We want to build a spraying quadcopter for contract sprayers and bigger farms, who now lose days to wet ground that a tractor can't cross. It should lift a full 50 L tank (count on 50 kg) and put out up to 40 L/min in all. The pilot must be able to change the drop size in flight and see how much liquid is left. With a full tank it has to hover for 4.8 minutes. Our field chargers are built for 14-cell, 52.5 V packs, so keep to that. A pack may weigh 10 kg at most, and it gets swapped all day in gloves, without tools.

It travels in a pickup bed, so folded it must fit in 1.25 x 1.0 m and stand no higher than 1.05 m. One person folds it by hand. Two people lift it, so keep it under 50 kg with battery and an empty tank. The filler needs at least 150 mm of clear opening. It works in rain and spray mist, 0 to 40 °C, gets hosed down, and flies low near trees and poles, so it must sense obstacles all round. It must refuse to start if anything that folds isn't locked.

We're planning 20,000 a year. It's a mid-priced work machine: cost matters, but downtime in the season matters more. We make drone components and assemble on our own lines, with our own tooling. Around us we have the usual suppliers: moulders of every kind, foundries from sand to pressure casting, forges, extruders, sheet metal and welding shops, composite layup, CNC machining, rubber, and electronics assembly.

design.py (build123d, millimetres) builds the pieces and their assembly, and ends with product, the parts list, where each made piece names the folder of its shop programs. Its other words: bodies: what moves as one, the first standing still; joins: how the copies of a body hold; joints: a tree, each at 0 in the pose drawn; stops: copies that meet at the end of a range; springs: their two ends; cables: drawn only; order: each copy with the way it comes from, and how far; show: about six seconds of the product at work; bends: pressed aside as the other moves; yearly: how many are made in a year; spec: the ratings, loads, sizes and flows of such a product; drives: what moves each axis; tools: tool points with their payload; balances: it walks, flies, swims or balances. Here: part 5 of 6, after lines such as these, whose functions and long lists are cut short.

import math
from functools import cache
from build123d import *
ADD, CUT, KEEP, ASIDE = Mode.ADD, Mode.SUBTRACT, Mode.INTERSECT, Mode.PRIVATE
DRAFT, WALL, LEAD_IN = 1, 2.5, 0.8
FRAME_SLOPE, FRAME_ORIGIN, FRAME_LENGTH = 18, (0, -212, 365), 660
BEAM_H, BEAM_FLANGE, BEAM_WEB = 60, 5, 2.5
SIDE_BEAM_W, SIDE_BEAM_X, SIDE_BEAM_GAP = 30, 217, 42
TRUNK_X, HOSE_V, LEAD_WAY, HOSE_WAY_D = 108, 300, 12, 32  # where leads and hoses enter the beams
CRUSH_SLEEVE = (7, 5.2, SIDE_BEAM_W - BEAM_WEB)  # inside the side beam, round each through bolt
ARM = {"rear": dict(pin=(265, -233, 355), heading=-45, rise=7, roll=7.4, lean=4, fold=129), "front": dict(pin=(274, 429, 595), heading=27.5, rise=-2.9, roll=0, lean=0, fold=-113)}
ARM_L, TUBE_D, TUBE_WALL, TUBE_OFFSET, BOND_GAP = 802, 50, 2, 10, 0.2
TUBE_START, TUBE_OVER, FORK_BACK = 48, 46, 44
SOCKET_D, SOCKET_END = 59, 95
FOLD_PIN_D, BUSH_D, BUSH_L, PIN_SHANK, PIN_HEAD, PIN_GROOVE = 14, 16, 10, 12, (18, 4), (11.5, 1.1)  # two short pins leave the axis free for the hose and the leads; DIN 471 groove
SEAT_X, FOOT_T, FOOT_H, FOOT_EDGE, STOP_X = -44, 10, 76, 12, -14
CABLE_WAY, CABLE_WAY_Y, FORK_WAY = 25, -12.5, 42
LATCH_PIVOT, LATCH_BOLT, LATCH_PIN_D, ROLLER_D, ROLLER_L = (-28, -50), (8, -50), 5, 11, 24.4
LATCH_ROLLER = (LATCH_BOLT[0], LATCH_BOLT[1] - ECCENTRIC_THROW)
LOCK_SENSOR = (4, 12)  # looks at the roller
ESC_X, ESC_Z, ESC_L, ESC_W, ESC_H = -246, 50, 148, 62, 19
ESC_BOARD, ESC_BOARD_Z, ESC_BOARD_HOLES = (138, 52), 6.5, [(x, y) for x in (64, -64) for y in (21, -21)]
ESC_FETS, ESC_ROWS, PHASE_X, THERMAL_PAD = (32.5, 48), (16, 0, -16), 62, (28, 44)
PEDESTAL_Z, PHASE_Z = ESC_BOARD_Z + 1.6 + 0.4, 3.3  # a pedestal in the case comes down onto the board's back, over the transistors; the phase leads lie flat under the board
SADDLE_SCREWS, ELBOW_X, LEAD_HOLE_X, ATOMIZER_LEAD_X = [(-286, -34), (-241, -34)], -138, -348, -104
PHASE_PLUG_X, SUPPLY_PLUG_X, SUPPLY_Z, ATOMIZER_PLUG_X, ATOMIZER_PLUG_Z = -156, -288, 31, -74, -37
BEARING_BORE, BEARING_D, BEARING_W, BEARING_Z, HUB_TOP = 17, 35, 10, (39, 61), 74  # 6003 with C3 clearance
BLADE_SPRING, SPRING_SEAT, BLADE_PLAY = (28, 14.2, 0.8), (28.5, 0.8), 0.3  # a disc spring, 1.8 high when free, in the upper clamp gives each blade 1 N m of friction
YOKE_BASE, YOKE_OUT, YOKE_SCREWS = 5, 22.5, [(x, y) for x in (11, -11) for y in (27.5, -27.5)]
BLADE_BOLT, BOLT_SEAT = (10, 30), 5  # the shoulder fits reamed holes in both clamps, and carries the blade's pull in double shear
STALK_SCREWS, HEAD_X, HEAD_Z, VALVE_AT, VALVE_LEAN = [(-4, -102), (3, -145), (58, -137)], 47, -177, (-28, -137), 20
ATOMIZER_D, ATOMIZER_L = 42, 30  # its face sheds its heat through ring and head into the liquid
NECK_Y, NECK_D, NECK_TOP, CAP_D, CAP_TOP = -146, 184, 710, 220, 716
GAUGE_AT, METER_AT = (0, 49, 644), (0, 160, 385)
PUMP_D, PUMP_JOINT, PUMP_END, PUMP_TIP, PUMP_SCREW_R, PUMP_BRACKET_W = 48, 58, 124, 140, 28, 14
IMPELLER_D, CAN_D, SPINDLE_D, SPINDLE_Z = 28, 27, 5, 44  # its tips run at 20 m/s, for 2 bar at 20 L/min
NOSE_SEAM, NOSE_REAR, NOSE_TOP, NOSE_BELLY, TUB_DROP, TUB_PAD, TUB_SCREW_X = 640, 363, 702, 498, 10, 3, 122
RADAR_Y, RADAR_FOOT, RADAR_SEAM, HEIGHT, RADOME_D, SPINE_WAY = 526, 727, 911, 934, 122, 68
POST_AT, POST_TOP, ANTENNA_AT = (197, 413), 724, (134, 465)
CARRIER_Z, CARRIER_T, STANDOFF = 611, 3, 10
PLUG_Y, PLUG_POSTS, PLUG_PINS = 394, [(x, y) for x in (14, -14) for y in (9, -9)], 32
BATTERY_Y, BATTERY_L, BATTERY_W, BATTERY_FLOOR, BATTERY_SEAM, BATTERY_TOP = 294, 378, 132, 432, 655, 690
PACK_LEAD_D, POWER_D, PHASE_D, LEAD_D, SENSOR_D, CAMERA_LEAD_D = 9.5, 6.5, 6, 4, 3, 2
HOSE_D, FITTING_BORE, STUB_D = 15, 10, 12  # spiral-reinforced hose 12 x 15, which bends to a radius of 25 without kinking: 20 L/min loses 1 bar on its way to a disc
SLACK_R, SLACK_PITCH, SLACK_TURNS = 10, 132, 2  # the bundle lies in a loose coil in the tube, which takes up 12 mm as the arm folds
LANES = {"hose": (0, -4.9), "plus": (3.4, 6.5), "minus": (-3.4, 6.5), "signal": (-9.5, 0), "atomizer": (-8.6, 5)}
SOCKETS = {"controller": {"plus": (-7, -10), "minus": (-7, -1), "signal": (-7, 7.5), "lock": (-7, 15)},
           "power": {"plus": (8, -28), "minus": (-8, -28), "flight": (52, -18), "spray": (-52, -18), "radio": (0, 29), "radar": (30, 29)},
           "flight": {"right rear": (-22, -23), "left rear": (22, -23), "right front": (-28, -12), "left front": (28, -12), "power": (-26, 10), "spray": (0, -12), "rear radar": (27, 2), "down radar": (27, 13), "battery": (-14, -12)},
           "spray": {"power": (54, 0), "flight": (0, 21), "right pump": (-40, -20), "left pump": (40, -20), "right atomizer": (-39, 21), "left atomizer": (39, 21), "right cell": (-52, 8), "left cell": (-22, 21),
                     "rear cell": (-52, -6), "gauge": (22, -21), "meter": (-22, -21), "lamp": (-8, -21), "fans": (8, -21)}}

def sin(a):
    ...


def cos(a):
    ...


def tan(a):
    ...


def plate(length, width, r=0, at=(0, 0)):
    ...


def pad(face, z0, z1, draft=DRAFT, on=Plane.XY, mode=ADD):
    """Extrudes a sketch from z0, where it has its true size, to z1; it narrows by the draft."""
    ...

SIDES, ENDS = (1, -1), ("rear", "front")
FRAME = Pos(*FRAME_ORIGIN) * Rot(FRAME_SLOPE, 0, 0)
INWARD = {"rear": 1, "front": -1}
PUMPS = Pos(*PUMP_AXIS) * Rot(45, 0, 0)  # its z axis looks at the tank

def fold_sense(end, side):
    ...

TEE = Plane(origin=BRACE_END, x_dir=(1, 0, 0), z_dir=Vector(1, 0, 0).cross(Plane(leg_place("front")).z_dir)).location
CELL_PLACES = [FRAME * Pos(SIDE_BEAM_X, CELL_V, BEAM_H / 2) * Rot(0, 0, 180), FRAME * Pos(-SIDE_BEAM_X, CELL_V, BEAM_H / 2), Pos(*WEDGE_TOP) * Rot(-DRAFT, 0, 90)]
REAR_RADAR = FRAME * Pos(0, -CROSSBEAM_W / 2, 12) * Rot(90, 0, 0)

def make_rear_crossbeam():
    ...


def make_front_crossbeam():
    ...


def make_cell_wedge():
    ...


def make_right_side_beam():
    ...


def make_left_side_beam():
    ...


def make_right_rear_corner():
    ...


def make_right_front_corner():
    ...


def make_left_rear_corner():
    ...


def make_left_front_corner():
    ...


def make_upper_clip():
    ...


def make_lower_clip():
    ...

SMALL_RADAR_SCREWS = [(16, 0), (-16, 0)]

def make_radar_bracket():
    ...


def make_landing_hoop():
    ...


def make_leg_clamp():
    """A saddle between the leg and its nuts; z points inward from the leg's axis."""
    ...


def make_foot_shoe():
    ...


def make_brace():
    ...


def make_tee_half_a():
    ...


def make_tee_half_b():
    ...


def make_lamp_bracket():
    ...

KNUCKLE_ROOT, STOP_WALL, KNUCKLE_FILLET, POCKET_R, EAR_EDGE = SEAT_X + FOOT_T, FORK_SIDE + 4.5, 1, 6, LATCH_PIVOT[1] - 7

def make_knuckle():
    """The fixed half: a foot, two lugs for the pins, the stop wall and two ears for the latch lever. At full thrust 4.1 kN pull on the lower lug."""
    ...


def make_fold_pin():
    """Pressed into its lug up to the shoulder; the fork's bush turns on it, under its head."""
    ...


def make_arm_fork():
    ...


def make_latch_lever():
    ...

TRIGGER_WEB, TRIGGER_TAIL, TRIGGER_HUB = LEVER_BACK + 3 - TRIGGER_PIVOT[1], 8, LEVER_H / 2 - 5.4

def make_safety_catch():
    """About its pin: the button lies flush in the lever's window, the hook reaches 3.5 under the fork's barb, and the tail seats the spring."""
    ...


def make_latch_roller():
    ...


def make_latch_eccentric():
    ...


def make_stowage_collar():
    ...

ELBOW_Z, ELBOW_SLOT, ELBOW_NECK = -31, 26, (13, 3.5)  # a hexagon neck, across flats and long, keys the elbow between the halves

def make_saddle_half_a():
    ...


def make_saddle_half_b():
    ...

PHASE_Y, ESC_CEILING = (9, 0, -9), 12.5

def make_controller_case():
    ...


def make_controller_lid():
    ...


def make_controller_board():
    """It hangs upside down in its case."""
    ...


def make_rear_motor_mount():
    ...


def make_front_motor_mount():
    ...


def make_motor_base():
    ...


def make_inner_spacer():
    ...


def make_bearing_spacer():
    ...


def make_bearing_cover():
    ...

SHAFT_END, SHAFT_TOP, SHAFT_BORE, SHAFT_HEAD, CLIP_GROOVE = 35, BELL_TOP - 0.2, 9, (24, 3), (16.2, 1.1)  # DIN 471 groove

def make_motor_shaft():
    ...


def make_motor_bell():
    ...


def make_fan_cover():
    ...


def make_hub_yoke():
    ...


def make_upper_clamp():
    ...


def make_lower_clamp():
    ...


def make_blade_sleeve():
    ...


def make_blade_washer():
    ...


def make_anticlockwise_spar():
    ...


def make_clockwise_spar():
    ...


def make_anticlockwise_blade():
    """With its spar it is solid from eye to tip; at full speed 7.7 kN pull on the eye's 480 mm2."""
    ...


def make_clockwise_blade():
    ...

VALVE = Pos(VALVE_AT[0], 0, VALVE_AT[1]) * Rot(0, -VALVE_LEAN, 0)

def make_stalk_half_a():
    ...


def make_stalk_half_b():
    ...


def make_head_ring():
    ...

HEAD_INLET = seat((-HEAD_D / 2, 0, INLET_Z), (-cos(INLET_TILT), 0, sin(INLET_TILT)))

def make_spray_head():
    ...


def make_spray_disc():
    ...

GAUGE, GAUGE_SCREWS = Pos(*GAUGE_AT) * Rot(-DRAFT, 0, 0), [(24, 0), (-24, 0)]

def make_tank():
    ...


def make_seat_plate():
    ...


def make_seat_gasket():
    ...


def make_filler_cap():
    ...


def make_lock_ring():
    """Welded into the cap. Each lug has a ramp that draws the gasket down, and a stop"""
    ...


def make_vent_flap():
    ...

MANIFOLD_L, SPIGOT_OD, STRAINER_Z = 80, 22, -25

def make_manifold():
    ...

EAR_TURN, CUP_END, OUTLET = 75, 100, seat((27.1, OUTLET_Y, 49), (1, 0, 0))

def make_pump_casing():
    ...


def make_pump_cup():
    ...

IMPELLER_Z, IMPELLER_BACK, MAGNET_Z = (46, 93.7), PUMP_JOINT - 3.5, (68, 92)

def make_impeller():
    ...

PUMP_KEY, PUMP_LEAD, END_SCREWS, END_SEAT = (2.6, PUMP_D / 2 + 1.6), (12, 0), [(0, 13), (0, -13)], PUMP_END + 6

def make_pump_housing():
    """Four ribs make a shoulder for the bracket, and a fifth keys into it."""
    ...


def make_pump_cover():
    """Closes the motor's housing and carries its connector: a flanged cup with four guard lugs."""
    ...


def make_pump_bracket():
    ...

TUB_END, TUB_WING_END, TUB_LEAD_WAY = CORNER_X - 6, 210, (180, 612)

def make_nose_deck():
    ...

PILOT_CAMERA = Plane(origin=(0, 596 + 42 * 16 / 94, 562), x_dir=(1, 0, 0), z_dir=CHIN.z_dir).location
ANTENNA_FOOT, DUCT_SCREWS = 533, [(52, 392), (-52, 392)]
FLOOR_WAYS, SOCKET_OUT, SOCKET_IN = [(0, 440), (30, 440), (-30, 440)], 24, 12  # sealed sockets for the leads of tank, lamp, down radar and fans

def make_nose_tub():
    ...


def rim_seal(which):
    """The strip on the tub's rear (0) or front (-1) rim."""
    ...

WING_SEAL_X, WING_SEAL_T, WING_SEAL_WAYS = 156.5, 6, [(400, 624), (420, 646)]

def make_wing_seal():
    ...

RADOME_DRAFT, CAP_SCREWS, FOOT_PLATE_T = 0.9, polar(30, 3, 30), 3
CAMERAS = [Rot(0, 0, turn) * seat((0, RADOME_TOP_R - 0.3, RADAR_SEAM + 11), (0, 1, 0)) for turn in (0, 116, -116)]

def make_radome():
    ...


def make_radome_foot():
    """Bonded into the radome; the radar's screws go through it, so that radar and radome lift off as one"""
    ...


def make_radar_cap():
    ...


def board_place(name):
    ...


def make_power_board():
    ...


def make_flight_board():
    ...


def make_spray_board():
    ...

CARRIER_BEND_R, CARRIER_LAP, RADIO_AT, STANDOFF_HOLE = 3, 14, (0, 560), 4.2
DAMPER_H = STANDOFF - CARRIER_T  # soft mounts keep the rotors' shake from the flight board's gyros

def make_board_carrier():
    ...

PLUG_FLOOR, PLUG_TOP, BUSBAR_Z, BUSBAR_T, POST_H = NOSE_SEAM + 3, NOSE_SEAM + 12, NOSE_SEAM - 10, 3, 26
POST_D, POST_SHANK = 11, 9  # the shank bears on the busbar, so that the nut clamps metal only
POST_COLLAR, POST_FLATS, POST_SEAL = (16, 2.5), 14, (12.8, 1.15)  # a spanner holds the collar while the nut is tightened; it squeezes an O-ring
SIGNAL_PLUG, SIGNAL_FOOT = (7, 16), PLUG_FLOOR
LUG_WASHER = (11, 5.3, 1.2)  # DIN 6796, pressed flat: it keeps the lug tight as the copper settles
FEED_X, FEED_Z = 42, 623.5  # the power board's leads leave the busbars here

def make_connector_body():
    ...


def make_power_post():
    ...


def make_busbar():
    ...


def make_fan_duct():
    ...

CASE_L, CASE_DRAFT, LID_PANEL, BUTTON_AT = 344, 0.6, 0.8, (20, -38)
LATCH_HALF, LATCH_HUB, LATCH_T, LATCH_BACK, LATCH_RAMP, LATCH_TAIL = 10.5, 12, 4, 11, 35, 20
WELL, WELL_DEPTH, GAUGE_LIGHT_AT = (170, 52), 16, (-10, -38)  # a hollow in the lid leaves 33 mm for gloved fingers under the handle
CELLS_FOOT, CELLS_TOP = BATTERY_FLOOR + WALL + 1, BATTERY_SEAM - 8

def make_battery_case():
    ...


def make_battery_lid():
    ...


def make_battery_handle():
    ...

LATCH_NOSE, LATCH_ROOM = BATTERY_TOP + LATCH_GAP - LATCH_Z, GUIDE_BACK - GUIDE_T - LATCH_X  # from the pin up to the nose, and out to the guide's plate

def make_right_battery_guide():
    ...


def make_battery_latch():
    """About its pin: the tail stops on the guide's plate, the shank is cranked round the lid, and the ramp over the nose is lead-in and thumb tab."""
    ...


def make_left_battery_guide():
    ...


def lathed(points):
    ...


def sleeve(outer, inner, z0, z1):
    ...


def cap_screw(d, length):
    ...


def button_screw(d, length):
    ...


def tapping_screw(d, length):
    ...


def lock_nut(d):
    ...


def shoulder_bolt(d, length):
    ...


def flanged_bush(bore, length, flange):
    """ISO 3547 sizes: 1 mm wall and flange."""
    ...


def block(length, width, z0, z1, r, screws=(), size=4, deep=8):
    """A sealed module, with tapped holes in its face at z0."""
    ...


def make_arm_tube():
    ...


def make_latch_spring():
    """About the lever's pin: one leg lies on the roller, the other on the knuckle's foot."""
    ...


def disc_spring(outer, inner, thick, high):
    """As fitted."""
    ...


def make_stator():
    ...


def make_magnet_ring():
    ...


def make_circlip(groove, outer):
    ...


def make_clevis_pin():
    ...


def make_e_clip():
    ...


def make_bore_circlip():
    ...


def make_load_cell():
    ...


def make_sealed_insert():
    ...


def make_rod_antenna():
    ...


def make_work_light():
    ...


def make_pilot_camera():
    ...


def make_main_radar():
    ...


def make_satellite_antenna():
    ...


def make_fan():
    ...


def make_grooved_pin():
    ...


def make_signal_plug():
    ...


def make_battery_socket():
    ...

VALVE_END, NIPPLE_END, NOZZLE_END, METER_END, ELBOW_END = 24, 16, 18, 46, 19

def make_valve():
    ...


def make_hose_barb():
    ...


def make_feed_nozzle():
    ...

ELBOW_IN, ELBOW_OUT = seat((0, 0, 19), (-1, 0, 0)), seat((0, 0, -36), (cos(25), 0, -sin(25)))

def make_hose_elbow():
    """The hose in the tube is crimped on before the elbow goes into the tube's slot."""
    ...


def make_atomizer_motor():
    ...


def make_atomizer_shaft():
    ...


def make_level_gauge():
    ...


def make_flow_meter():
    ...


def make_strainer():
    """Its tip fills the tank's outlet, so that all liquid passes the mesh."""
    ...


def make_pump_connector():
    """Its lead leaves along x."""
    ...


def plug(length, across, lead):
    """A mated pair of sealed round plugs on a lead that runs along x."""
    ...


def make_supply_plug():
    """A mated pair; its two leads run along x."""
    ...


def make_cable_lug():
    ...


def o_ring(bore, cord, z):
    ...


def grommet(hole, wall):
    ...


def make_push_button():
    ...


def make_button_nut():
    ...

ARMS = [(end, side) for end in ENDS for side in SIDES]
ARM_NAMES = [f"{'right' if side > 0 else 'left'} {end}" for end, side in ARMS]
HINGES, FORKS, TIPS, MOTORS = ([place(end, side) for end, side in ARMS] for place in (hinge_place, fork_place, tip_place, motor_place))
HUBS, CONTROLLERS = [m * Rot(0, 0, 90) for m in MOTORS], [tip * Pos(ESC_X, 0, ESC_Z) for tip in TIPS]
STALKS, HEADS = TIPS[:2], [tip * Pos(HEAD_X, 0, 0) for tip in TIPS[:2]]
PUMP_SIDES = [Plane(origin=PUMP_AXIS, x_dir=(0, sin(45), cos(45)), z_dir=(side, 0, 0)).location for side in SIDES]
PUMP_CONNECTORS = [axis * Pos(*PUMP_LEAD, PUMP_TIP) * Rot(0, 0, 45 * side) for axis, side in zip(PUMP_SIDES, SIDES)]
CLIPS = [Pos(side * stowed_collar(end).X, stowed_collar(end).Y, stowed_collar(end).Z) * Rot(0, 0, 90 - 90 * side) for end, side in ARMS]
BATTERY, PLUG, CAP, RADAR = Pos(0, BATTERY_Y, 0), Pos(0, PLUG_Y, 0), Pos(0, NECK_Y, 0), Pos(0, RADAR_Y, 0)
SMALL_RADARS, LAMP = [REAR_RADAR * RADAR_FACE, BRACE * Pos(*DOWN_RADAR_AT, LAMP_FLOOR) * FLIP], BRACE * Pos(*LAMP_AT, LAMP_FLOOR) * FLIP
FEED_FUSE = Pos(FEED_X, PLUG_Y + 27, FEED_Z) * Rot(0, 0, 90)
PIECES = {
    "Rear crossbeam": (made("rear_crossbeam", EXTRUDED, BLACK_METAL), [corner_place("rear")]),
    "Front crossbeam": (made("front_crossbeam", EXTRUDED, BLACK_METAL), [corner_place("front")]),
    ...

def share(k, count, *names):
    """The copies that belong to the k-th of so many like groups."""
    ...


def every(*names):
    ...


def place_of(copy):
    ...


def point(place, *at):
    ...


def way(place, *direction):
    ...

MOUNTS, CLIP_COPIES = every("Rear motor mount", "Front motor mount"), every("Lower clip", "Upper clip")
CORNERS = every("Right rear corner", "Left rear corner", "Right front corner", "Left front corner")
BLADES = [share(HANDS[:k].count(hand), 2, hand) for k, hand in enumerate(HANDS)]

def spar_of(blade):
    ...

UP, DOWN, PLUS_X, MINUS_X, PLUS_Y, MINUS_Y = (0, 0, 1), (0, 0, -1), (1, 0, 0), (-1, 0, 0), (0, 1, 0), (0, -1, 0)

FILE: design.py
def put(copies, towards=UP, travel=80):
    """Brings copies in from a direction of their own; those that come the same way share a step."""
    steps = {}
    for copy in copies:
        steps.setdefault(tuple(way(place_of(copy), *towards)), []).append(copy)
    return [{"put": same, "from": list(direction), "travel": travel} for direction, same in steps.items()]


def fit(k, count, *items):
    """Steps for the k-th of so many like groups; an item is a name, or a name with its direction and travel."""
    return [step for item in items for name, *how in [[item] if isinstance(item, str) else item] for step in put(share(k, count, name), *how)]


def fit_all(*items):
    return fit(0, 1, *items)


def built(name, steps, place=Location(), towards=UP, travel=120):
    """A group that is built aside and then brought in."""
    return [{"group": name, "steps": [{"put": steps[0]["put"]}, *steps[1:]]}, {"put": [f"@{name}"], "from": way(place, *towards), "travel": travel}]


def motor_steps(k):
    lower, upper = (share(2 * k + n, 8, "Bearing outer ring", "Bearing inner ring") for n in (0, 1))
    return (fit(k, 4, "Motor base") + put(upper, DOWN) + fit(k, 4, ("Bearing spacer", DOWN), ("Inner spacer", DOWN)) + put(lower, DOWN) + fit(k, 4, ("Bore circlip", DOWN), "Motor stator")
            + built(f"{ARM_NAMES[k]} bell", fit(k, 4, "Motor bell", "Motor shaft", ("Motor magnet ring", DOWN)), MOTORS[k])
            + fit(k, 4, ("Circlip", DOWN), ("Bearing cover", DOWN), "Fan cover", "Fan cover screw"))


def arm_steps(k):
    controller = fit(k, 4, "Controller case", ("Thermal pad", DOWN), "Controller board", "Controller board screw", ("Controller lid", DOWN))
    return (fit(k, 4, "Arm tube", ("Arm fork", MINUS_X), "Fold bush", "Lock sensor", "Fork grommet", "Cotter bolt", "Cotter nut", ("Stowage collar", PLUS_X, ARM_L), "Collar screw", "Collar nut")
            + put([MOUNTS[k]], PLUS_X, 130) + fit(k, 4, "Mount bolt", "Mount nut") + put(share(k, 2, "Hose elbow") if k < 2 else [], DOWN)
            + fit(k, 4, ("Saddle half B", PLUS_Y), ("Saddle half A", MINUS_Y), "Saddle screw", "Supply plug") + built(f"{ARM_NAMES[k]} controller", controller, TIPS[k]) + fit(k, 4, "Controller screw")
            + built(f"{ARM_NAMES[k]} motor", motor_steps(k), MOTORS[k]) + fit(k, 4, "Motor screw, thread lock", "Phase plug"))


def hinge_steps(k):
    roller = built(f"{ARM_NAMES[k]} roller", fit(k, 4, "Latch eccentric", "Latch roller"), FORKS[k], PLUS_Y, 40)
    lever = fit(k, 4, "Latch lever", "Catch spring", ("Safety catch", PLUS_Y), "Catch pin", ("Latch spring", PLUS_Y)) + roller + fit(k, 4, "Latch bolt", "Latch nut")
    return (built(f"{ARM_NAMES[k]} arm", arm_steps(k), FORKS[k], PLUS_X) + fit(k, 4, "Fold pin", ("Fold pin circlip", DOWN, 8))
            + built(f"{ARM_NAMES[k]} latch", lever)[:1] + [{"put": [f"@{ARM_NAMES[k]} latch"], "path": [way(FORKS[k], 4, 0, 0), way(FORKS[k], 0, -60, 0)]}] + fit(k, 4, ("Latch pin", (0, 0, fold_sense(*ARMS[k])))))


def propeller_steps(k):
    washers = share(k, 4, "Blade washer")
    steps = (fit(k, 4, "Lower clamp", "Blade sleeve") + put(washers[::2]) + [step for blade in BLADES[k] for step in built(blade, put([spar_of(blade)]) + put([blade]), place_of(blade))] + put(washers[1::2])
             + fit(k, 4, "Blade spring", "Upper clamp", "Blade bolt", "Blade nut", "Teeter bush"))
    return fit(k, 4, "Hub yoke", "Yoke screw, thread lock", "Teeter buffer") + built(f"{ARM_NAMES[k]} propeller", steps, HUBS[k]) + fit(k, 4, "Teeter pin", "Teeter nut")


def atomizer_steps(k):
    steps = (fit(k, 2, "Stalk half B") + put(share(k, 2, "Atomizer motor", "Atomizer motor shaft"), MINUS_Y)
             + fit(k, 2, ("Spray valve", MINUS_Y), ("Stalk half A", MINUS_Y), "Stalk screw", ("Head ring", DOWN), ("Spray head", DOWN), "Head screw", ("Feed nozzle", UP, 30), ("Spray disc", DOWN), "Disc screw, thread lock"))
    return built(f"atomizer {k + 1}", steps, STALKS[k], DOWN) + fit(k, 2, "Stalk bolt", "Stalk nut", ("Atomizer plug", DOWN))


def pump_steps(k):
    axis = PUMP_SIDES[k]
    cup = fit(k, 2, "Pump cup") + built(f"impeller {k + 1}", fit(k, 2, "Impeller", "Pump magnet"), axis, DOWN) + fit(k, 2, ("Pump spindle", DOWN))
    steps = (fit(k, 2, "Pump casing", "Hose barb", "Casing seal") + built(f"cup {k + 1}", cup, axis) + built(f"housing {k + 1}", fit(k, 2, "Pump housing", ("Pump stator", DOWN)), axis)
             + fit(k, 2, "Pump screw", ("Inlet seal", DOWN), ("Pump bracket", (SIDES[k], 0, 0)), "Pump cover", "Pump cover screw", "Pump connector"))
    return built(f"pump {k + 1}", steps, axis)


def front_corner_steps(k):
    return built(f"front corner {k + 1}", put([CORNERS[2 + k]]) + fit(k, 2, ("Wing seal", (-SIDES[k], 0, 0), 40)), towards=(SIDES[k], 0, 0))


def guide_steps(k):
    steps = put([every("Right battery guide", "Left battery guide")[k]]) + fit(k, 2, "Battery latch spring", ("Battery latch", MINUS_X), "Battery latch pin", ("Battery latch clip", MINUS_X, 20))
    return built(f"battery guide {k + 1}", steps, towards=(-SIDES[k], 0, 0), travel=80)


FRAME_STEPS = (fit_all("Rear crossbeam", ("Right rear corner", PLUS_X), ("Left rear corner", MINUS_X), ("Right side beam", PLUS_Y), ("Left side beam", PLUS_Y))
               + built("front of the frame", fit_all("Front crossbeam") + front_corner_steps(0) + front_corner_steps(1), FRAME, PLUS_Y)
               + fit_all("Beam screw, thread lock", ("Knuckle", PLUS_X), "Knuckle bolt, thread lock", "Crush sleeve", ("Large grommet", UP, 30), ("Hose grommet", UP, 30), ("Lower clip", PLUS_X), ("Upper clip", PLUS_X), ("Clip bumper", UP, 20), "Clip bolt", "Clip nut")
               + guide_steps(0) + guide_steps(1) + fit_all("Guide bolt", "Guide nut", "Cell wedge", "Load cell", "Load cell screw, thread lock", "Wedge screw, thread lock")
               + fit_all(("Small grommet", UP, 30)) + [{"put": every("Antenna nut")[:2], "from": PLUS_Y, "travel": 30}] + put(every("Rod antenna")[:2]) + built("rear radar", fit_all("Radar bracket") + fit(0, 2, "Small radar", ("Small radar screw", UP, 50)), REAR_RADAR) + fit_all("Radar bracket screw"))
GEAR_STEPS = [{"put": [hoop], "from": [-side, 0, 0], "travel": 80} for hoop, side in zip(every("Landing hoop"), SIDES)] + fit_all("Leg clamp", "Leg bolt", "Leg nut", ("Foot shoe", DOWN))
BRACE_STEPS = (fit(0, 2, "Tee half A") + fit(1, 2, ("Tee half B", DOWN)) + [{"put": every("Brace"), "from": way(TEE, *DOWN), "travel": 80}]
               + fit(0, 2, ("Tee half B", DOWN)) + fit(1, 2, "Tee half A") + fit_all("Tee screw"))
LAMP_STEPS = fit_all("Lamp bracket", "Work light", "Work light screw") + fit(1, 2, "Small radar", "Small radar screw")
RADAR_STEPS = fit_all("Radome") + built("radar cap", fit_all("Radar cap", ("Top camera", DOWN, 12))) + fit_all("Radar cap screw", ("Main radar", DOWN, 200), ("Radome foot", DOWN))
DECK_STEPS = (fit_all("Nose deck") + built("radar", RADAR_STEPS)
              + fit_all("Main radar screw", "Satellite antenna", "Antenna screw") + built("connector", fit_all("Connector body", "Guide pin", "Signal plug", "Post seal", "Power post")) + fit_all("Connector screw")
              + [step for k in (0, 1) for step in built(f"busbar {k + 1}", fit(k, 2, "Busbar", "Lug nut"), towards=DOWN)] + fit_all("Post nut", "Cable lug", "Lug lock washer", "Lug bolt", ("Feed fuse", DOWN)))
TUB_STEPS = (fit_all("Nose tub", "Pilot camera", "Pilot camera screw") + put(every("Rod antenna")[2:]) + put(every("Antenna nut")[2:]) + fit_all("Tub grommet", "Tub socket", "Tub socket nut", "Front rim seal", "Rear rim seal")
             + built("fan duct", fit_all("Fan duct", ("Battery fan", DOWN), "Fan screw"), towards=DOWN) + fit_all("Duct screw", "Duct nut"))
TUB_PATH = [[round(116 * v, 2) for v in way(FRAME, *DOWN)], [0, 400, 0]]  # in over the brace, and up between the front legs
CARRIER_STEPS = fit_all("Board carrier", ("Standoff", DOWN), "Board damper", "Damper nut", "Radio module", "Radio screw, thread lock", "Power board", "Flight board", "Spray board", "Board screw")
TANK_STEPS = (fit_all("Tank", "Seat gasket", "Seat plate", "Sealed insert", "Outlet seal", "Gauge seal", ("Level gauge", UP, 450), "Flow meter", "Tank fitting screw")
              + built("pumps", fit_all("Manifold") + pump_steps(0) + pump_steps(1) + fit_all(("Strainer seal", DOWN), ("Strainer", UP, 90)), PUMPS, DOWN) + fit_all("Pump bracket screw")
              + built("filler cap", fit_all("Lock ring", "Cap gasket", "Filler cap", "Vent flap", "Vent valve"))[:1]
              + [{"put": ["@filler cap"], "turn": {"at": point(CAP), "axis": UP, "angle": 45}, "from": UP, "travel": 60}])
BATTERY_STEPS = (fit_all("Battery case", ("Cell tape", UP, 260), ("Battery cells", UP, 260)) + built("battery lid", fit_all("Battery lid", ("Battery socket", DOWN), "Power button", "Button nut", "Charge gauge", "Battery handle", "Handle screw")) + fit_all("Battery screw"))

ORDER = ([{"put": FRAME_STEPS[0]["put"]}] + FRAME_STEPS[1:] + GEAR_STEPS + BRACE_STEPS + built("lamp", LAMP_STEPS, towards=DOWN) + fit_all("Lamp bracket screw")
         + [step for k in range(4) for step in hinge_steps(k)]
         + built("boards", CARRIER_STEPS) + fit_all("Carrier screw, thread lock") + built("deck", DECK_STEPS) + fit_all("Deck screw") + built("tub", TUB_STEPS)[:1] + [{"put": ["@tub"], "path": TUB_PATH}] + fit_all("Tub screw, locking patch", "Chin screw")
         + built("tank", TANK_STEPS, travel=620) + fit_all("Tank screw, thread lock") + atomizer_steps(0) + atomizer_steps(1)
         + [step for k in range(4) for step in propeller_steps(k)] + built("battery", BATTERY_STEPS, travel=320))  # the battery's lid pushes both latches aside, and they snap over it


# ---------------------------------------------------------------- cables and hoses

def route(body, place, *corners, side=1):
    return [(body, (place * Pos(side * x, y, z)).position) for x, y, z in corners]


def world(*corners, side=1):
    return route("frame", Location(), *corners, side=side)


def in_frame(*corners, side=1):
    return route("frame", FRAME, *corners, side=side)


def cable(d, corners, finish="black rubber"):
    """Straight runs from corner to corner, rounded to four diameters where there is room."""
    legs = [b - a for (_, a), (_, b) in zip(corners, corners[1:])]
    need = [0] + [4 * d * tan(a.get_angle(b) / 2) + 1 for a, b in zip(legs, legs[1:])] + [0]
    room = [min(1, (leg.length - 1) / (a + b or 1)) for leg, a, b in zip(legs, need, need[1:])]
    back = [n * min(room[max(k - 1, 0):k + 1]) for k, n in enumerate(need)]
    ends = [(corners[k + n][0], corners[k + n][1] + leg.normalized() * back[k + n] * (1 - 2 * n), leg.normalized()) for k, leg in enumerate(legs) for n in (0, 1)]
    return {"d": d, "finish": finish, "through": [[body, [round(v, 2) for v in at], [round(v, 4) for v in along]] for body, at, along in ends]}


def plugged(d, corners, k, plug, finish="black rubber"):
    """Two leads that meet in a plug, which lies on the straight run from corner k."""
    middle = [(corners[k][0], plug.position)]
    return [cable(d, corners[:k + 1] + middle, finish), cable(d, middle + corners[k + 1:], finish)]


def socket(name, plug, *onward):
    """From a plug on a board of the nose, straight off the board and on through further corners."""
    (x, y), place = SOCKETS[name][plug], board_place(name)
    return route("frame", place, (x, y, 7), (x, y, 25)) + world(*onward)


def down_trunk(side, x, v, w):
    """Into the front crossbeam from above."""
    return in_frame((TRUNK_X + x, FRAME_LENGTH + v, 60), (TRUNK_X + x, FRAME_LENGTH + v, w), side=side)


def over_carrier(side, y=0):
    """From under the board carrier up to the front crossbeam's hole."""
    return world((100 + y, 500, 583), (104 + y, 452, 590), (104 + y, 432, 622), side=side)


def through_hinge(k, name):
    """From the side beam or the front crossbeam into the tube; as the arm folds, the bundle swings across the axis between the two pins, in a bend of 30 mm radius."""
    (end, side), (y, z), arm = ARMS[k], LANES[name], f"{ARM_NAMES[k]} arm"
    across = (CABLE_WAY_Y + y) * fold_sense(end, side)
    before = in_frame((SIDE_BEAM_X - y, 110, z), (SIDE_BEAM_X - y - 3, 52, z - 4), side=side) if end == "rear" else in_frame((186, FRAME_LENGTH - y, z), side=side)
    coil = [(TUBE_START + 50 + SLACK_PITCH * n / 6, (y - TUBE_OFFSET + SLACK_R * cos(60 * n - 60)) * fold_sense(end, side), z + SLACK_R * sin(60 * n - 60)) for n in range(6 * SLACK_TURNS + 1)]
    return before + route("frame", HINGES[k], (SEAT_X - (17 if end == "rear" else 14), across, z), (KNUCKLE_ROOT - 4, across, z)) + route(arm, HINGES[k], (TUBE_START, across, z), *coil)


def to_arm(k, name):
    (end, side), (y, z) = ARMS[k], LANES[name]
    return in_frame((SIDE_BEAM_X - y, FRAME_LENGTH - 6, z), side=side) * (end == "rear") + through_hinge(k, name)


def to_controller(k, name):
    x, y = SOCKETS["controller"][name]
    return route(f"{ARM_NAMES[k]} arm", TIPS[k], (LEAD_HOLE_X - 52, y / 2, 10), (LEAD_HOLE_X - 19, y / 2, 10), (LEAD_HOLE_X + 8, y / 2, SUPPLY_Z), (ESC_X - 70, y, SUPPLY_Z), (ESC_X + x, y, SUPPLY_Z), (ESC_X + x, y, ESC_Z + ESC_BOARD_Z))


def power_feed(side, pole):
    return world((FEED_X, PLUG_Y - 12, BUSBAR_Z), (FEED_X, PLUG_Y + 4, FEED_Z), (FEED_X, 444, FEED_Z), (24, 452, 650), side=side) + socket("power", pole)[::-1]


def to_tub(hole, y):
    """From under the battery up to a socket in the tub's floor."""
    return world((hole, 340, 418 + y), (hole, 440 + y, 418 + y), (hole, 440 + y, NOSE_BELLY - SOCKET_OUT))


def from_floor(d, x, y, name, plug):
    """The lead inside the nose, from a socket in the floor to a board."""
    return cable(d, world((x, 440 + y, NOSE_BELLY + SOCKET_IN), (x, 440 + y, 526), (x + y, 472, 548)) + socket(name, plug)[::-1])


def along_beam(side):
    """Along the top of a side beam, and in through the tub's rear wall."""
    x, z = TUB_LEAD_WAY
    return in_frame((SIDE_BEAM_X - 6, 470, 33), (SIDE_BEAM_X - 6, 555, 33), side=side) + world((x, 345, z), (x, 384, z), (172, *WING_SEAL_WAYS[0]), (136, *WING_SEAL_WAYS[0]), (130, 440, 622), (126, 448, 592), (100, 474, 580), side=side)


def up_the_leg(side):
    """Behind the brace and a front leg, then under the tub and up to a socket in its floor."""
    return world((84, 477, 319), (234, 476, 322), (232, 453, 436), (208, 425, 504), (112, 440, 522), (70, 452, 470), (46, 454, 450), (2.3, 442, 450), (2.3, 442, NOSE_BELLY - SOCKET_OUT), side=side)


# Supply rails
#   52.5 V  battery (14S, 22 Ah; the push button on its lid works the switch on its protection board) -> two 25 mm2 leads and two posts a pole -> busbars
#           233 A in hover with a full tank, 500 A at full thrust; the socket bears 500 A, and the 500 A slow fuse opens only on a short
#           -> a 10 mm2 pair with a keyed plug to each controller board (three half bridges, 80 A rated, 140 A peak; 58 A from the busbar in hover)
#              -> three 8 mm2 phase leads with bullet plugs to its motor, run without sensors; the board also feeds and reads the arm's lock sensor
#           -> 40 A fuse at the busbar, 4 mm2 pair to the power board, which has a 5 A fuse for the flight supply and a 30 A fuse for the payload
#              -> XT60 lead to the spray board -> a 5 A fuse for each pump and a 12 A fuse for each atomizer motor, which have their own drivers
#   12 V    5 A converter on the power board: flight board 1 A; main radar 3 A, rear and down radar 0.3 A, each radar behind a fuse of its own
#   12 V    5 A converter on the spray board: a low-side switch for each valve (in the atomizer's lead), the work light and the fans; level gauge, flow meter
#   5 V     converter on the power board: radio module, which feeds the cameras and the antennas, 2 A; second feed of the flight board
# Signals: the flight board has a CAN lead to each controller board, one to the battery's gauge through the signal plug, and one to the spray board, which sets pumps and atomizers
# and has a bridge amplifier for each load cell. The motors start only when all four arms report locked.
# The battery's switch cuts every drive; the motors have no brakes.
# Plugs that carry different rails differ: main radar JST VH, radio XH; on the spray board GH with three ways for CAN, four for a load cell, five for the gauge and six for the meter
# Leads that run together lie in a braided sleeve, tied to beams and legs; sleeves, ties and the small plugs at the boards are not drawn
CABLES = []
for k, (end, side) in enumerate(ARMS):
    arm, row = f"{ARM_NAMES[k]} arm", 3.4 * -INWARD[end]
    for pole, bar in (("plus", 1), ("minus", -1)):
        lug = world((88, PLUG_Y + 9 * bar * side + row, BUSBAR_Z - 4), side=bar)
        CABLES += plugged(POWER_D, lug + down_trunk(bar, 3.3 + 3.3 * bar * side, row, LANES[pole][1] * bar * side) + to_arm(k, pole) + to_controller(k, pole), -3,
                          TIPS[k] * Pos(SUPPLY_PLUG_X, SOCKETS["controller"][pole][1], SUPPLY_Z))
    CABLES.append(cable(LEAD_D, socket("flight", ARM_NAMES[k]) + over_carrier(side, row) + down_trunk(side, -6, row, -8) + to_arm(k, "signal") + to_controller(k, "signal")))
    CABLES.append(cable(CAMERA_LEAD_D, route(arm, FORKS[k], (LATCH_ROLLER[0], -32.6, 0), (LATCH_ROLLER[0], -26.5, 0), (FORK_BACK - 4, -28, 0), (SOCKET_END, -28, 0)) + to_controller(k, "lock")))
    for y in PHASE_Y:
        CABLES += plugged(PHASE_D, route(arm, TIPS[k], (ESC_X + PHASE_X, y, ESC_Z + PHASE_Z), (PHASE_PLUG_X + 24, y, ESC_Z + PHASE_Z)) + route(arm, MOTORS[k], (-100, y, 38.5), (-72, y, 38.5), (-62, y, 43)), 0,
                          TIPS[k] * Pos(PHASE_PLUG_X, y, ESC_Z + PHASE_Z))
for k, side in enumerate(SIDES):
    arm, hand, tip, axis = f"{ARM_NAMES[k]} arm", ARM_NAMES[k].split()[0], TIPS[k], PUMP_SIDES[k]
    hoses = [route("frame", axis * OUTLET, (0, 0, NIPPLE_END), (0, 0, 44)) + world((17, 222, 215), (17, 192, 290), (17, 192, METER_AT[2] - METER_END), side=side),
             world((17, 192, METER_AT[2] + METER_END), (17, 192, 480), (138, 214, 472), side=side) + in_frame((160, HOSE_V + 36, -5), (SIDE_BEAM_X + 4, HOSE_V - 13, -5), side=side) + through_hinge(k, "hose")
             + route(arm, tip, (LEAD_HOLE_X - 50, 0, -7), (ELBOW_X - 70, 0, -12), (ELBOW_X - ELBOW_SLOT + 2, 0, -12)),
             route(arm, tip * Pos(ELBOW_X, 0, ELBOW_Z) * ELBOW_OUT, (0, 0, ELBOW_END), (0, 0, 33)) + route(arm, tip * VALVE, (0, 0, 64), (0, 0, VALVE_END)),
             route(arm, tip * VALVE, (0, 0, -VALVE_END), (0, 0, -49)) + route(arm, HEADS[k] * HEAD_INLET, (0, 0, NOZZLE_END))]
    CABLES += [cable(HOSE_D, hose, "black rubber" if n == 1 else "#dcdde0 plastic") for n, hose in enumerate(hoses)]
    CABLES += [*plugged(LEAD_D, socket("spray", f"{hand} atomizer") + over_carrier(side, 8) + down_trunk(side, -2, 8.5, -14) + to_arm(k, "atomizer")
                     + route(arm, tip, (LEAD_HOLE_X - 50, 14, 0), (ELBOW_X - 60, 14, 2), (ATOMIZER_LEAD_X - 14, 8, 2), (ATOMIZER_LEAD_X, 0, -25), (ATOMIZER_LEAD_X + 6, 0, ATOMIZER_PLUG_Z), (-44, 0, ATOMIZER_PLUG_Z), (-32, 0, -88), (4, 0, -88), (26, 0, -112), (HEAD_X - 8, 0, HEAD_Z + ATOMIZER_L)), -6,
                        tip * Pos(ATOMIZER_PLUG_X, 0, ATOMIZER_PLUG_Z)),
               cable(SENSOR_D, route(arm, tip, (16, 0, -121), (28, 0, -126), (HEAD_X - 12, 0, HEAD_Z + ATOMIZER_L))),
               cable(SENSOR_D, route("frame", axis, (17, 0, MAGNET_Z[1]), (17, 0, 102), (*PUMP_LEAD, 114), (*PUMP_LEAD, PUMP_TIP - 4))),
               cable(LEAD_D + 1, route("frame", PUMP_CONNECTORS[k], (32, 0, 6), (56, 0, 6)) + world((48, 202, 184), (48, 204, 290), (40, 216, 400), side=side) + to_tub(30 * side, -2.5)),
               from_floor(LEAD_D + 1, 30 * side, -2.5, "spray", f"{hand} pump"),
               cable(SENSOR_D, route("frame", CELL_PLACES[k], (0, -18 * side, 7), (0, -34 * side, 7)) + along_beam(side) + socket("spray", f"{hand} cell")[::-1]),
               cable(SENSOR_D, world((POST_AT[0], POST_AT[1], POST_TOP), (POST_AT[0], POST_AT[1], 646), (174, *WING_SEAL_WAYS[1]), (140, *WING_SEAL_WAYS[1]), (110, 470, 644), (62, 545, 640), (50, 552, 620), (25, 552, 620), side=side)),
               cable(SENSOR_D, world((ANTENNA_AT[0], ANTENNA_AT[1], ANTENNA_FOOT + 9), (ANTENNA_AT[0], ANTENNA_AT[1], 568), (90, 482, 590), (90, 482, 640), (60, 536, 636), (44, 560, 620), (25, 560, 620), side=side)),
               cable(SENSOR_D, route("frame", CLIPS[k], (-22, 0, -44), (-48, 0, -44), (-62, 15 * side, -8), (-72, 15 * side, 38)) + in_frame((194, 272, -38), (194, 292, -12), (208, 306, -12), (210, 340, -21), (214, FRAME_LENGTH, -21), side=side)
                     + down_trunk(side, -9, 0, -21)[::-1] + world((96, 440, 636), (62, 540, 634), (46, 568, 620), (25, 568, 620), side=side))]
CABLES += [
    *plugged(LEAD_D + 1, power_feed(1, "plus"), 1, FEED_FUSE, "#b01c18 plastic"), cable(LEAD_D + 1, power_feed(-1, "minus")),
    cable(LEAD_D, socket("power", "flight", (86, 478, 647), (86, 478, 578)) + socket("flight", "power")[::-1]),
    cable(LEAD_D + 1, socket("power", "spray", (-86, 478, 647), (-86, 478, 570)) + socket("spray", "power")[::-1]),
    cable(LEAD_D, socket("flight", "spray") + socket("spray", "flight")[::-1]),
    cable(LEAD_D, socket("power", "radio", (0, 550, 646), (0, 550, 628))),
    cable(LEAD_D, socket("power", "radar", (0, RADAR_Y, 680), (0, RADAR_Y, RADAR_FOOT + FOOT_PLATE_T))),
    *[cable(CAMERA_LEAD_D, route("frame", RADAR * camera, (0, 0, -14), (0, 0, -36)) + route("frame", RADAR, (past, -36, RADAR_SEAM + 11), (x, -SPINE_WAY, RADAR_SEAM + 11), (x, -SPINE_WAY, 690))
            + world((12 + x, 556, 668), (12 + x, 556, 628))) for camera, past, x in zip(CAMERAS, (9, -14, 14), (0, -3, 3))],
    *[cable(PACK_LEAD_D, route("frame", BATTERY, (x, 42, CELLS_TOP), (x, 42, CELLS_TOP + 32)) + route("frame", PLUG, (x, -22, CELLS_TOP + 32))) for x in (25, 13, -13, -25)],

    cable(SENSOR_D, route("frame", BATTERY, (0, 42, CELLS_TOP), (0, 42, CELLS_TOP + 22)) + route("frame", PLUG, (0, -22, CELLS_TOP + 22))),
    cable(SENSOR_D, world((0, PLUG_Y, SIGNAL_FOOT), (0, PLUG_Y, 619), (0, 440, 630), (40, 448, 650), (88, 470, 650), (92, 486, 650), (92, 486, 574)) + socket("flight", "battery")[::-1]),
    cable(CAMERA_LEAD_D, route("frame", BATTERY * Pos(*GAUGE_LIGHT_AT), (0, 0, BATTERY_TOP - LID_PANEL), (0, 0, CELLS_TOP))),
    *[cable(CAMERA_LEAD_D, route("frame", BATTERY * Pos(*BUTTON_AT), (x, 0, BATTERY_TOP - LID_PANEL - 16), (x, 0, CELLS_TOP))) for x in (2.5, -2.5)],
    cable(SENSOR_D, route("frame", PILOT_CAMERA, (0, 0, 0), (0, 0, -18)) + world((-60, 540, 566), (-88, 486, 590), (-88, 486, 654), (-12, 556, 654), (-12, 556, 628))),
    cable(LEAD_D, route("frame", SMALL_RADARS[0], (-33, 0, 8), (-50, 0, 8)) + in_frame((76, -42, 12), (112, -42, 12), (112, 6, 14), (217, 12, 21), (217, FRAME_LENGTH - 2, 21), side=-1)
          + down_trunk(-1, 2, -7.5, 18)[::-1] + over_carrier(-1, -8)[::-1] + socket("flight", "rear radar")[::-1]),
    cable(SENSOR_D, route("frame", CELL_PLACES[2], (0, -18, 7), (0, -34, 7)) + in_frame((44, -2, 46), (60, 0, 46), (60, 0, 16), (217, 12, 21), (217, FRAME_LENGTH - 2, 21))
          + down_trunk(1, 2, -7.5, 18)[::-1] + over_carrier(1, -8)[::-1] + socket("spray", "rear cell")[::-1]),
    cable(LEAD_D, route("frame", GAUGE, (0, 16, 24), (0, 50, 24)) + world((0, 160, 632), (0, 220, 606), (0, 220, 500), (-30, 220, 424)) + to_tub(-30, 2.5)),
    cable(LEAD_D, world((0, METER_AT[1] + 40, METER_AT[2]), (0, 226, METER_AT[2]), (30, 270, 420)) + to_tub(30, 2.5)),
    cable(LEAD_D, route("frame", LAMP, (44, 0, 20), (76, 0, 20)) + up_the_leg(1)),
    cable(LEAD_D, route("frame", SMALL_RADARS[1], (-33, 0, 10), (-76, 0, 10)) + up_the_leg(-1)),
    from_floor(LEAD_D, -30, 2.5, "spray", "gauge"), from_floor(LEAD_D, 30, 2.5, "spray", "meter"), from_floor(LEAD_D, 2.3, 2, "spray", "lamp"), from_floor(LEAD_D, -2.3, 2, "flight", "down radar"),
    from_floor(SENSOR_D, 0, -3, "spray", "fans"),
    *[cable(CAMERA_LEAD_D, world((6, 399.5, 457), (6, 358, 457), (6, 358, 440), (1.2, 437, 440), (1.2, 437, NOSE_BELLY - SOCKET_OUT), side=side)) for side in SIDES]]


def copies(name, part):
    return [place * part for place in PIECES[name][1]]


if __name__ == "__main__":
    assembly = Compound(children=[
        *copies("Rear crossbeam", make_rear_crossbeam()),  # Rear crossbeam
        *copies("Front crossbeam", make_front_crossbeam()),  # Front crossbeam
        *copies("Right side beam", make_right_side_beam()),  # Right side beam
        *copies("Left side beam", make_left_side_beam()),  # Left side beam
        *copies("Right rear corner", make_right_rear_corner()),  # Right rear corner
        *copies("Left rear corner", make_left_rear_corner()),  # Left rear corner
        *copies("Right front corner", make_right_front_corner()),  # Right front corner
        *copies("Left front corner", make_left_front_corner()),  # Left front corner
        *copies("Beam screw, thread lock", button_screw(5, 10)),  # Beam screw, thread lock
        *copies("Lower clip", make_lower_clip()),  # Lower clip
        *copies("Upper clip", make_upper_clip()),  # Upper clip
        *copies("Clip bumper", lathed([(0, 0), (6, 0), (3, 1.6), (0, 1.6)])),  # Clip bumper
        *copies("Crush sleeve", sleeve(*CRUSH_SLEEVE[:2], -CRUSH_SLEEVE[2], 0)),  # Crush sleeve
        *copies("Clip bolt", button_screw(5, 50)),  # Clip bolt
        *copies("Clip nut", lock_nut(5)),  # Clip nut
        *copies("Right battery guide", make_right_battery_guide()),  # Right battery guide
        *copies("Left battery guide", make_left_battery_guide()),  # Left battery guide
        *copies("Guide bolt", button_screw(5, 40)),  # Guide bolt
        *copies("Guide nut", lock_nut(5)),  # Guide nut
        *copies("Battery latch", make_battery_latch()),  # Battery latch
        *copies("Battery latch spring", sleeve(7, 5.4, 0, LATCH_ROOM - LATCH_T / 2)),  # Battery latch spring
        *copies("Battery latch pin", make_clevis_pin()),  # Battery latch pin
        *copies("Battery latch clip", make_e_clip()),  # Battery latch clip
        *copies("Load cell", make_load_cell()),  # Load cell
        *copies("Load cell screw, thread lock", cap_screw(5, 20)),  # Load cell screw, thread lock
        *copies("Cell wedge", make_cell_wedge()),  # Cell wedge
        *copies("Wedge screw, thread lock", cap_screw(5, 30)),  # Wedge screw, thread lock
        *copies("Radar bracket", make_radar_bracket()),  # Radar bracket
        *copies("Radar bracket screw", button_screw(5, 10)),  # Radar bracket screw
        *copies("Small radar", block(66, 46, 0, 22, 7, SMALL_RADAR_SCREWS)),  # Small radar
        *copies("Work light", make_work_light()),  # Work light
        *copies("Small radar screw", button_screw(4, 8)),  # Small radar screw
        *copies("Work light screw", button_screw(4, 8)),  # Work light screw
        *copies("Large grommet", grommet(CABLE_WAY, BEAM_FLANGE)),  # Large grommet
        *copies("Hose grommet", grommet(HOSE_WAY_D, BEAM_WEB)),  # Hose grommet
        *copies("Small grommet", grommet(LEAD_WAY, BEAM_FLANGE)),  # Small grommet
        *copies("Tub grommet", grommet(LEAD_WAY, WALL)),  # Tub grommet
        *copies("Tub socket", lathed([(0, -SOCKET_IN), (6, -SOCKET_IN), (6, 0), (8.5, 0), (8.5, 3), (7, 3), (7, 5), (8, 5), (8, 15), (6, SOCKET_OUT), (0, SOCKET_OUT)])),  # Tub socket
        *copies("Tub socket nut", make_button_nut()),  # Tub socket nut
        *copies("Rod antenna", make_rod_antenna()),  # Rod antenna
        *copies("Antenna nut", lock_nut(5)),  # Antenna nut
        *copies("Landing hoop", make_landing_hoop()),  # Landing hoop
        *copies("Leg clamp", make_leg_clamp()),  # Leg clamp
        *copies("Leg bolt", button_screw(5, 45)),  # Leg bolt
        *copies("Leg nut", lock_nut(5)),  # Leg nut
        *copies("Foot shoe", make_foot_shoe()),  # Foot shoe
        *copies("Brace", make_brace()),  # Brace
        *copies("Tee half A", make_tee_half_a()),  # Tee half A
        *copies("Tee half B", make_tee_half_b()),  # Tee half B
        *copies("Tee screw", tapping_screw(4.2, 16)),  # Tee screw
        *copies("Lamp bracket", make_lamp_bracket()),  # Lamp bracket
        *copies("Lamp bracket screw", tapping_screw(4.2, 45)),  # Lamp bracket screw
        *copies("Knuckle", make_knuckle()),  # Knuckle
        *copies("Knuckle bolt, thread lock", cap_screw(6, 20)),  # Knuckle bolt, thread lock
        *copies("Fold bush", flanged_bush(FOLD_PIN_D, BUSH_L, 22)),  # Fold bush
        *copies("Fold pin", make_fold_pin()),  # Fold pin
        *copies("Fold pin circlip", make_circlip(PIN_GROOVE[0], 15.2)),  # Fold pin circlip
        *copies("Latch lever", make_latch_lever()),  # Latch lever
        *copies("Latch pin", sleeve(LATCH_PIN_D, 0, 0, 36)),  # Latch pin
        *copies("Latch eccentric", make_latch_eccentric()),  # Latch eccentric
        *copies("Latch bolt", button_screw(5, 45)),  # Latch bolt
        *copies("Latch nut", lock_nut(5)),  # Latch nut
        *copies("Latch roller", make_latch_roller()),  # Latch roller
        *copies("Latch spring", make_latch_spring()),  # Latch spring
        *copies("Safety catch", make_safety_catch()),  # Safety catch
        *copies("Catch pin", sleeve(3.04, 1.8, 0, 36)),  # Catch pin
        *copies("Catch spring", sleeve(6, 5, 0, TRIGGER_TAIL - TRIGGER_WEB)),  # Catch spring
        *copies("Arm fork", make_arm_fork()),  # Arm fork
        *copies("Lock sensor", sleeve(LOCK_SENSOR[0], 0, -LOCK_SENSOR[1] - 0.4, -0.4)),  # Lock sensor
        *copies("Fork grommet", grommet(FORK_WAY, TUBE_START - FORK_BACK)),  # Fork grommet
        *copies("Arm tube", make_arm_tube()),  # Arm tube
        *copies("Cotter bolt", button_screw(5, 50)),  # Cotter bolt
        *copies("Cotter nut", lock_nut(5)),  # Cotter nut
        *copies("Stowage collar", make_stowage_collar()),  # Stowage collar
        *copies("Collar screw", cap_screw(3, 16)),  # Collar screw
        *copies("Collar nut", lock_nut(3)),  # Collar nut
        *copies("Saddle half A", make_saddle_half_a()),  # Saddle half A
        *copies("Saddle half B", make_saddle_half_b()),  # Saddle half B
        *copies("Saddle screw", tapping_screw(3.5, 16)),  # Saddle screw
        *copies("Controller case", make_controller_case()),  # Controller case
        *copies("Controller lid", make_controller_lid()),  # Controller lid
        *copies("Controller board", make_controller_board()),  # Controller board
        *copies("Thermal pad", pad(plate(*THERMAL_PAD, 2), -0.4, 0, 0, mode=ASIDE)),  # Thermal pad
        *copies("Controller board screw", button_screw(3, 6)),  # Controller board screw
        *copies("Controller screw", tapping_screw(3.5, 16)),  # Controller screw
        *copies("Phase plug", plug(28, 8, PHASE_D)),  # Phase plug
        *copies("Supply plug", make_supply_plug()),  # Supply plug
        *copies("Rear motor mount", make_rear_motor_mount()),  # Rear motor mount
        *copies("Front motor mount", make_front_motor_mount()),  # Front motor mount
        *copies("Mount bolt", cap_screw(5, 70)),  # Mount bolt
        *copies("Mount nut", lock_nut(5)),  # Mount nut
        *copies("Motor base", make_motor_base()),  # Motor base
        *copies("Motor screw, thread lock", cap_screw(5, 12)),  # Motor screw, thread lock
        *copies("Motor stator", make_stator()),  # Motor stator
        *copies("Motor magnet ring", make_magnet_ring()),  # Motor magnet ring
        *copies("Bearing outer ring", sleeve(BEARING_D, 23, 0, BEARING_W)),  # Bearing outer ring
        *copies("Bearing inner ring", sleeve(22.8, BEARING_BORE, 0, BEARING_W)),  # Bearing inner ring
        *copies("Bearing spacer", make_bearing_spacer()),  # Bearing spacer
        *copies("Inner spacer", make_inner_spacer()),  # Inner spacer
        *copies("Bore circlip", make_bore_circlip()),  # Bore circlip
        *copies("Bearing cover", make_bearing_cover()),  # Bearing cover
        *copies("Motor shaft", make_motor_shaft()),  # Motor shaft
        *copies("Circlip", make_circlip(CLIP_GROOVE[0], 20.8)),  # Circlip
        *copies("Motor bell", make_motor_bell()),  # Motor bell
        *copies("Fan cover", make_fan_cover()),  # Fan cover
        *copies("Fan cover screw", button_screw(3, 8)),  # Fan cover screw
        *copies("Hub yoke", make_hub_yoke()),  # Hub yoke
        *copies("Yoke screw, thread lock", cap_screw(5, 16)),  # Yoke screw, thread lock
        *copies("Teeter buffer", sleeve(8, 0, 0, 5.5)),  # Teeter buffer
        *copies("Teeter bush", flanged_bush(8, 9.5, 15)),  # Teeter bush
        *copies("Teeter pin", shoulder_bolt(8, 2 * YOKE_OUT)),  # Teeter pin
        *copies("Teeter nut", lock_nut(6)),  # Teeter nut
        *copies("Upper clamp", make_upper_clamp()),  # Upper clamp
        *copies("Lower clamp", make_lower_clamp()),  # Lower clamp
        *copies("Blade bolt", shoulder_bolt(*BLADE_BOLT)),  # Blade bolt
        *copies("Blade nut", lock_nut(8)),  # Blade nut
        *copies("Blade sleeve", make_blade_sleeve()),  # Blade sleeve
        *copies("Blade spring", disc_spring(*BLADE_SPRING, BLADE_PLAY + SPRING_SEAT[1] + 0.1)),  # Blade spring
        *copies("Blade washer", make_blade_washer()),  # Blade washer
        *copies("Anticlockwise spar", make_anticlockwise_spar()),  # Anticlockwise spar
        *copies("Clockwise spar", make_clockwise_spar()),  # Clockwise spar
        *copies("Anticlockwise blade", make_anticlockwise_blade()),  # Anticlockwise blade
        *copies("Clockwise blade", make_clockwise_blade()),  # Clockwise blade
        *copies("Stalk half A", make_stalk_half_a()),  # Stalk half A
        *copies("Stalk half B", make_stalk_half_b()),  # Stalk half B
        *copies("Stalk screw", tapping_screw(2.9, 16)),  # Stalk screw
        *copies("Stalk bolt", button_screw(4, 25)),  # Stalk bolt
        *copies("Stalk nut", lock_nut(4)),  # Stalk nut
        *copies("Spray valve", make_valve()),  # Spray valve
        *copies("Atomizer motor", make_atomizer_motor()),  # Atomizer motor
        *copies("Atomizer motor shaft", make_atomizer_shaft()),  # Atomizer motor shaft
        *copies("Head ring", make_head_ring()),  # Head ring
        *copies("Spray head", make_spray_head()),  # Spray head
        *copies("Head screw", cap_screw(3, 25)),  # Head screw
        *copies("Feed nozzle", make_feed_nozzle()),  # Feed nozzle
        *copies("Spray disc", make_spray_disc()),  # Spray disc
        *copies("Disc screw, thread lock", button_screw(3, 8)),  # Disc screw, thread lock
        *copies("Hose elbow", make_hose_elbow()),  # Hose elbow
        *copies("Atomizer plug", plug(22, 11, LEAD_D)),  # Atomizer plug
        *copies("Tank", make_tank()),  # Tank
        *copies("Seat gasket", make_seat_gasket()),  # Seat gasket
        *copies("Seat plate", make_seat_plate()),  # Seat plate
        *copies("Sealed insert", make_sealed_insert()),  # Sealed insert
        *copies("Tank screw, thread lock", cap_screw(5, 25)),  # Tank screw, thread lock
        *copies("Filler cap", make_filler_cap()),  # Filler cap
        *copies("Lock ring", make_lock_ring()),  # Lock ring
        *copies("Cap gasket", sleeve(NECK_D + 9, NECK_D - 10, CAP_TOP - WALL - 5, CAP_TOP - WALL)),  # Cap gasket
        *copies("Vent flap", make_vent_flap()),  # Vent flap
        *copies("Vent valve", lathed([(2.2, 0.8), (4.5, 0.8), (4.5, 0), (3, 0), (3, -3), (3.6, -3), (2.6, -5), (0.6, -11), (0, -11), (2.2, -3)])),  # Vent valve
        *copies("Level gauge", make_level_gauge()),  # Level gauge
        *copies("Gauge seal", o_ring(25, 2.5, 0.95)),  # Gauge seal
        *copies("Flow meter", make_flow_meter()),  # Flow meter
        *copies("Tank fitting screw", button_screw(5, 12)),  # Tank fitting screw
        *copies("Pump bracket screw", button_screw(5, 12)),  # Pump bracket screw
        *copies("Outlet seal", lathed([(11.3, 2), (16, 2), (16, 0), (12.6, 0), (12.6, -5), (11.3, -5)])),  # Outlet seal
        *copies("Manifold", make_manifold()),  # Manifold
        *copies("Strainer", make_strainer()),  # Strainer
        *copies("Strainer seal", o_ring(24, 1.5, STRAINER_Z - 0.57)),  # Strainer seal
        *copies("Inlet seal", o_ring(SPIGOT_OD - 0.5, 2, MANIFOLD_L / 2 - 1.4)),  # Inlet seal
        *copies("Pump casing", make_pump_casing()),  # Pump casing
        *copies("Casing seal", o_ring(38, 2, PUMP_JOINT - 0.78)),  # Casing seal
        *copies("Pump cup", make_pump_cup()),  # Pump cup
        *copies("Pump spindle", lathed([(0, SPINDLE_Z), (4.5, SPINDLE_Z), (4.5, SPINDLE_Z + 1.8), (SPINDLE_D / 2, SPINDLE_Z + 1.8), (SPINDLE_D / 2, CUP_END + 2), (0, CUP_END + 2)])),  # Pump spindle
        *copies("Impeller", make_impeller()),  # Impeller
        *copies("Pump magnet", sleeve(22, 10.1, *MAGNET_Z)),  # Pump magnet
        *copies("Pump stator", sleeve(42, CAN_D + 0.2, *MAGNET_Z)),  # Pump stator
        *copies("Pump housing", make_pump_housing()),  # Pump housing
        *copies("Pump screw", tapping_screw(2.9, 16)),  # Pump screw
        *copies("Pump cover", make_pump_cover()),  # Pump cover
        *copies("Pump cover screw", tapping_screw(2.9, 16)),  # Pump cover screw
        *copies("Pump connector", make_pump_connector()),  # Pump connector
        *copies("Hose barb", make_hose_barb()),  # Hose barb
        *copies("Pump bracket", make_pump_bracket()),  # Pump bracket
        *copies("Board carrier", make_board_carrier()),  # Board carrier
        *copies("Carrier screw, thread lock", button_screw(5, 10)),  # Carrier screw, thread lock
        *copies("Standoff", sleeve(STANDOFF_HOLE, 3, 0, STANDOFF)),  # Standoff
        *copies("Board damper", lathed([(0, -8), (1.5, -8), (1.5, 0), (4, 0), (3.2, DAMPER_H / 2), (4, DAMPER_H), (1.5, DAMPER_H), (1.5, DAMPER_H - 5), (0, DAMPER_H - 5)])),  # Board damper
        *copies("Damper nut", lock_nut(3)),  # Damper nut
        *copies("Power board", make_power_board()),  # Power board
        *copies("Flight board", make_flight_board()),  # Flight board
        *copies("Spray board", make_spray_board()),  # Spray board
        *copies("Board screw", button_screw(3, 6)),  # Board screw
        *copies("Radio module", block(50, 36, 0, 14, 3, SMALL_RADAR_SCREWS)),  # Radio module
        *copies("Radio screw, thread lock", button_screw(4, 8)),  # Radio screw, thread lock
        *copies("Nose deck", make_nose_deck()),  # Nose deck
        *copies("Deck screw", tapping_screw(4.8, 19)),  # Deck screw
        *copies("Nose tub", make_nose_tub()),  # Nose tub
        *copies("Chin screw", tapping_screw(4.8, 19)),  # Chin screw

        *copies("Front rim seal", rim_seal(-1)),  # Front rim seal
        *copies("Rear rim seal", rim_seal(0)),  # Rear rim seal
        *copies("Wing seal", make_wing_seal()),  # Wing seal
        *copies("Tub screw, locking patch", button_screw(5, 10)),  # Tub screw, locking patch
        *copies("Pilot camera", make_pilot_camera()),  # Pilot camera
        *copies("Pilot camera screw", button_screw(4, 8)),  # Pilot camera screw
        *copies("Main radar", make_main_radar()),  # Main radar
        *copies("Main radar screw", button_screw(4, 12)),  # Main radar screw
        *copies("Radome", make_radome()),  # Radome
        *copies("Radome foot", make_radome_foot()),  # Radome foot
        *copies("Radar cap", make_radar_cap()),  # Radar cap
        *copies("Radar cap screw", tapping_screw(3.5, 16)),  # Radar cap screw
        *copies("Top camera", lathed([(0, -14), (7.5, -14), (7.5, -3.6), (5.5, -3.6), (5.5, 1), (3, 2.5), (0, 3)])),  # Top camera
        *copies("Satellite antenna", make_satellite_antenna()),  # Satellite antenna
        *copies("Antenna screw", button_screw(3, 8)),  # Antenna screw
        *copies("Connector body", make_connector_body()),  # Connector body
        *copies("Connector screw", tapping_screw(2.9, 9.5)),  # Connector screw
        *copies("Power post", make_power_post()),  # Power post
        *copies("Post seal", o_ring(POST_SHANK, 1.5, -POST_SEAL[1] / 2)),  # Post seal
        *copies("Signal plug", make_signal_plug()),  # Signal plug
        *copies("Post nut", lock_nut(6)),  # Post nut
        *copies("Guide pin", make_grooved_pin()),  # Guide pin
        *copies("Busbar", make_busbar()),  # Busbar
        *copies("Cable lug", make_cable_lug()),  # Cable lug
        *copies("Lug lock washer", sleeve(*LUG_WASHER[:2], 0, LUG_WASHER[2])),  # Lug lock washer
        *copies("Lug bolt", button_screw(5, 10)),  # Lug bolt
        *copies("Lug nut", lathed([(2.5, -1.4), (3.22, -1.4), (3.22, 0), (4.4, 0), (4.4, 2), (2.5, 2)])),  # Lug nut
        *copies("Feed fuse", plug(22, 10, LEAD_D + 1)),  # Feed fuse
        *copies("Fan duct", make_fan_duct()),  # Fan duct
        *copies("Duct screw", button_screw(3, 12)),  # Duct screw
        *copies("Duct nut", lock_nut(3)),  # Duct nut
        *copies("Battery fan", make_fan()),  # Battery fan
        *copies("Fan screw", button_screw(3, 12)),  # Fan screw
        *copies("Battery case", make_battery_case()),  # Battery case
        *copies("Battery cells", block(330, 114, CELLS_FOOT, CELLS_TOP, 6)),  # Battery cells
        *copies("Cell tape", pad(plate(300, 100), CELLS_FOOT - 1, CELLS_FOOT, 0, mode=ASIDE)),  # Cell tape
        *copies("Battery lid", make_battery_lid()),  # Battery lid
        *copies("Battery socket", make_battery_socket()),  # Battery socket
        *copies("Power button", make_push_button()),  # Power button
        *copies("Charge gauge", pad(plate(30, 10, 2), 0, LID_PANEL, 0, mode=ASIDE)),  # Charge gauge
        *copies("Button nut", make_button_nut()),  # Button nut
        *copies("Battery screw", tapping_screw(4.2, 16)),  # Battery screw
        *copies("Battery handle", make_battery_handle()),  # Battery handle
        *copies("Handle screw", tapping_screw(4.2, 22)),  # Handle screw
    ])

SPIN = {**{f"{name} rotor": 1440 for name in ARM_NAMES}, **{f"{hand} {part}": 2880 for hand in ("right", "left") for part in ("atomizer", "pump")}}
FOLDED = {f"{name} arm": abs(ARM[end]["fold"]) for name, (end, _) in zip(ARM_NAMES, ARMS)}
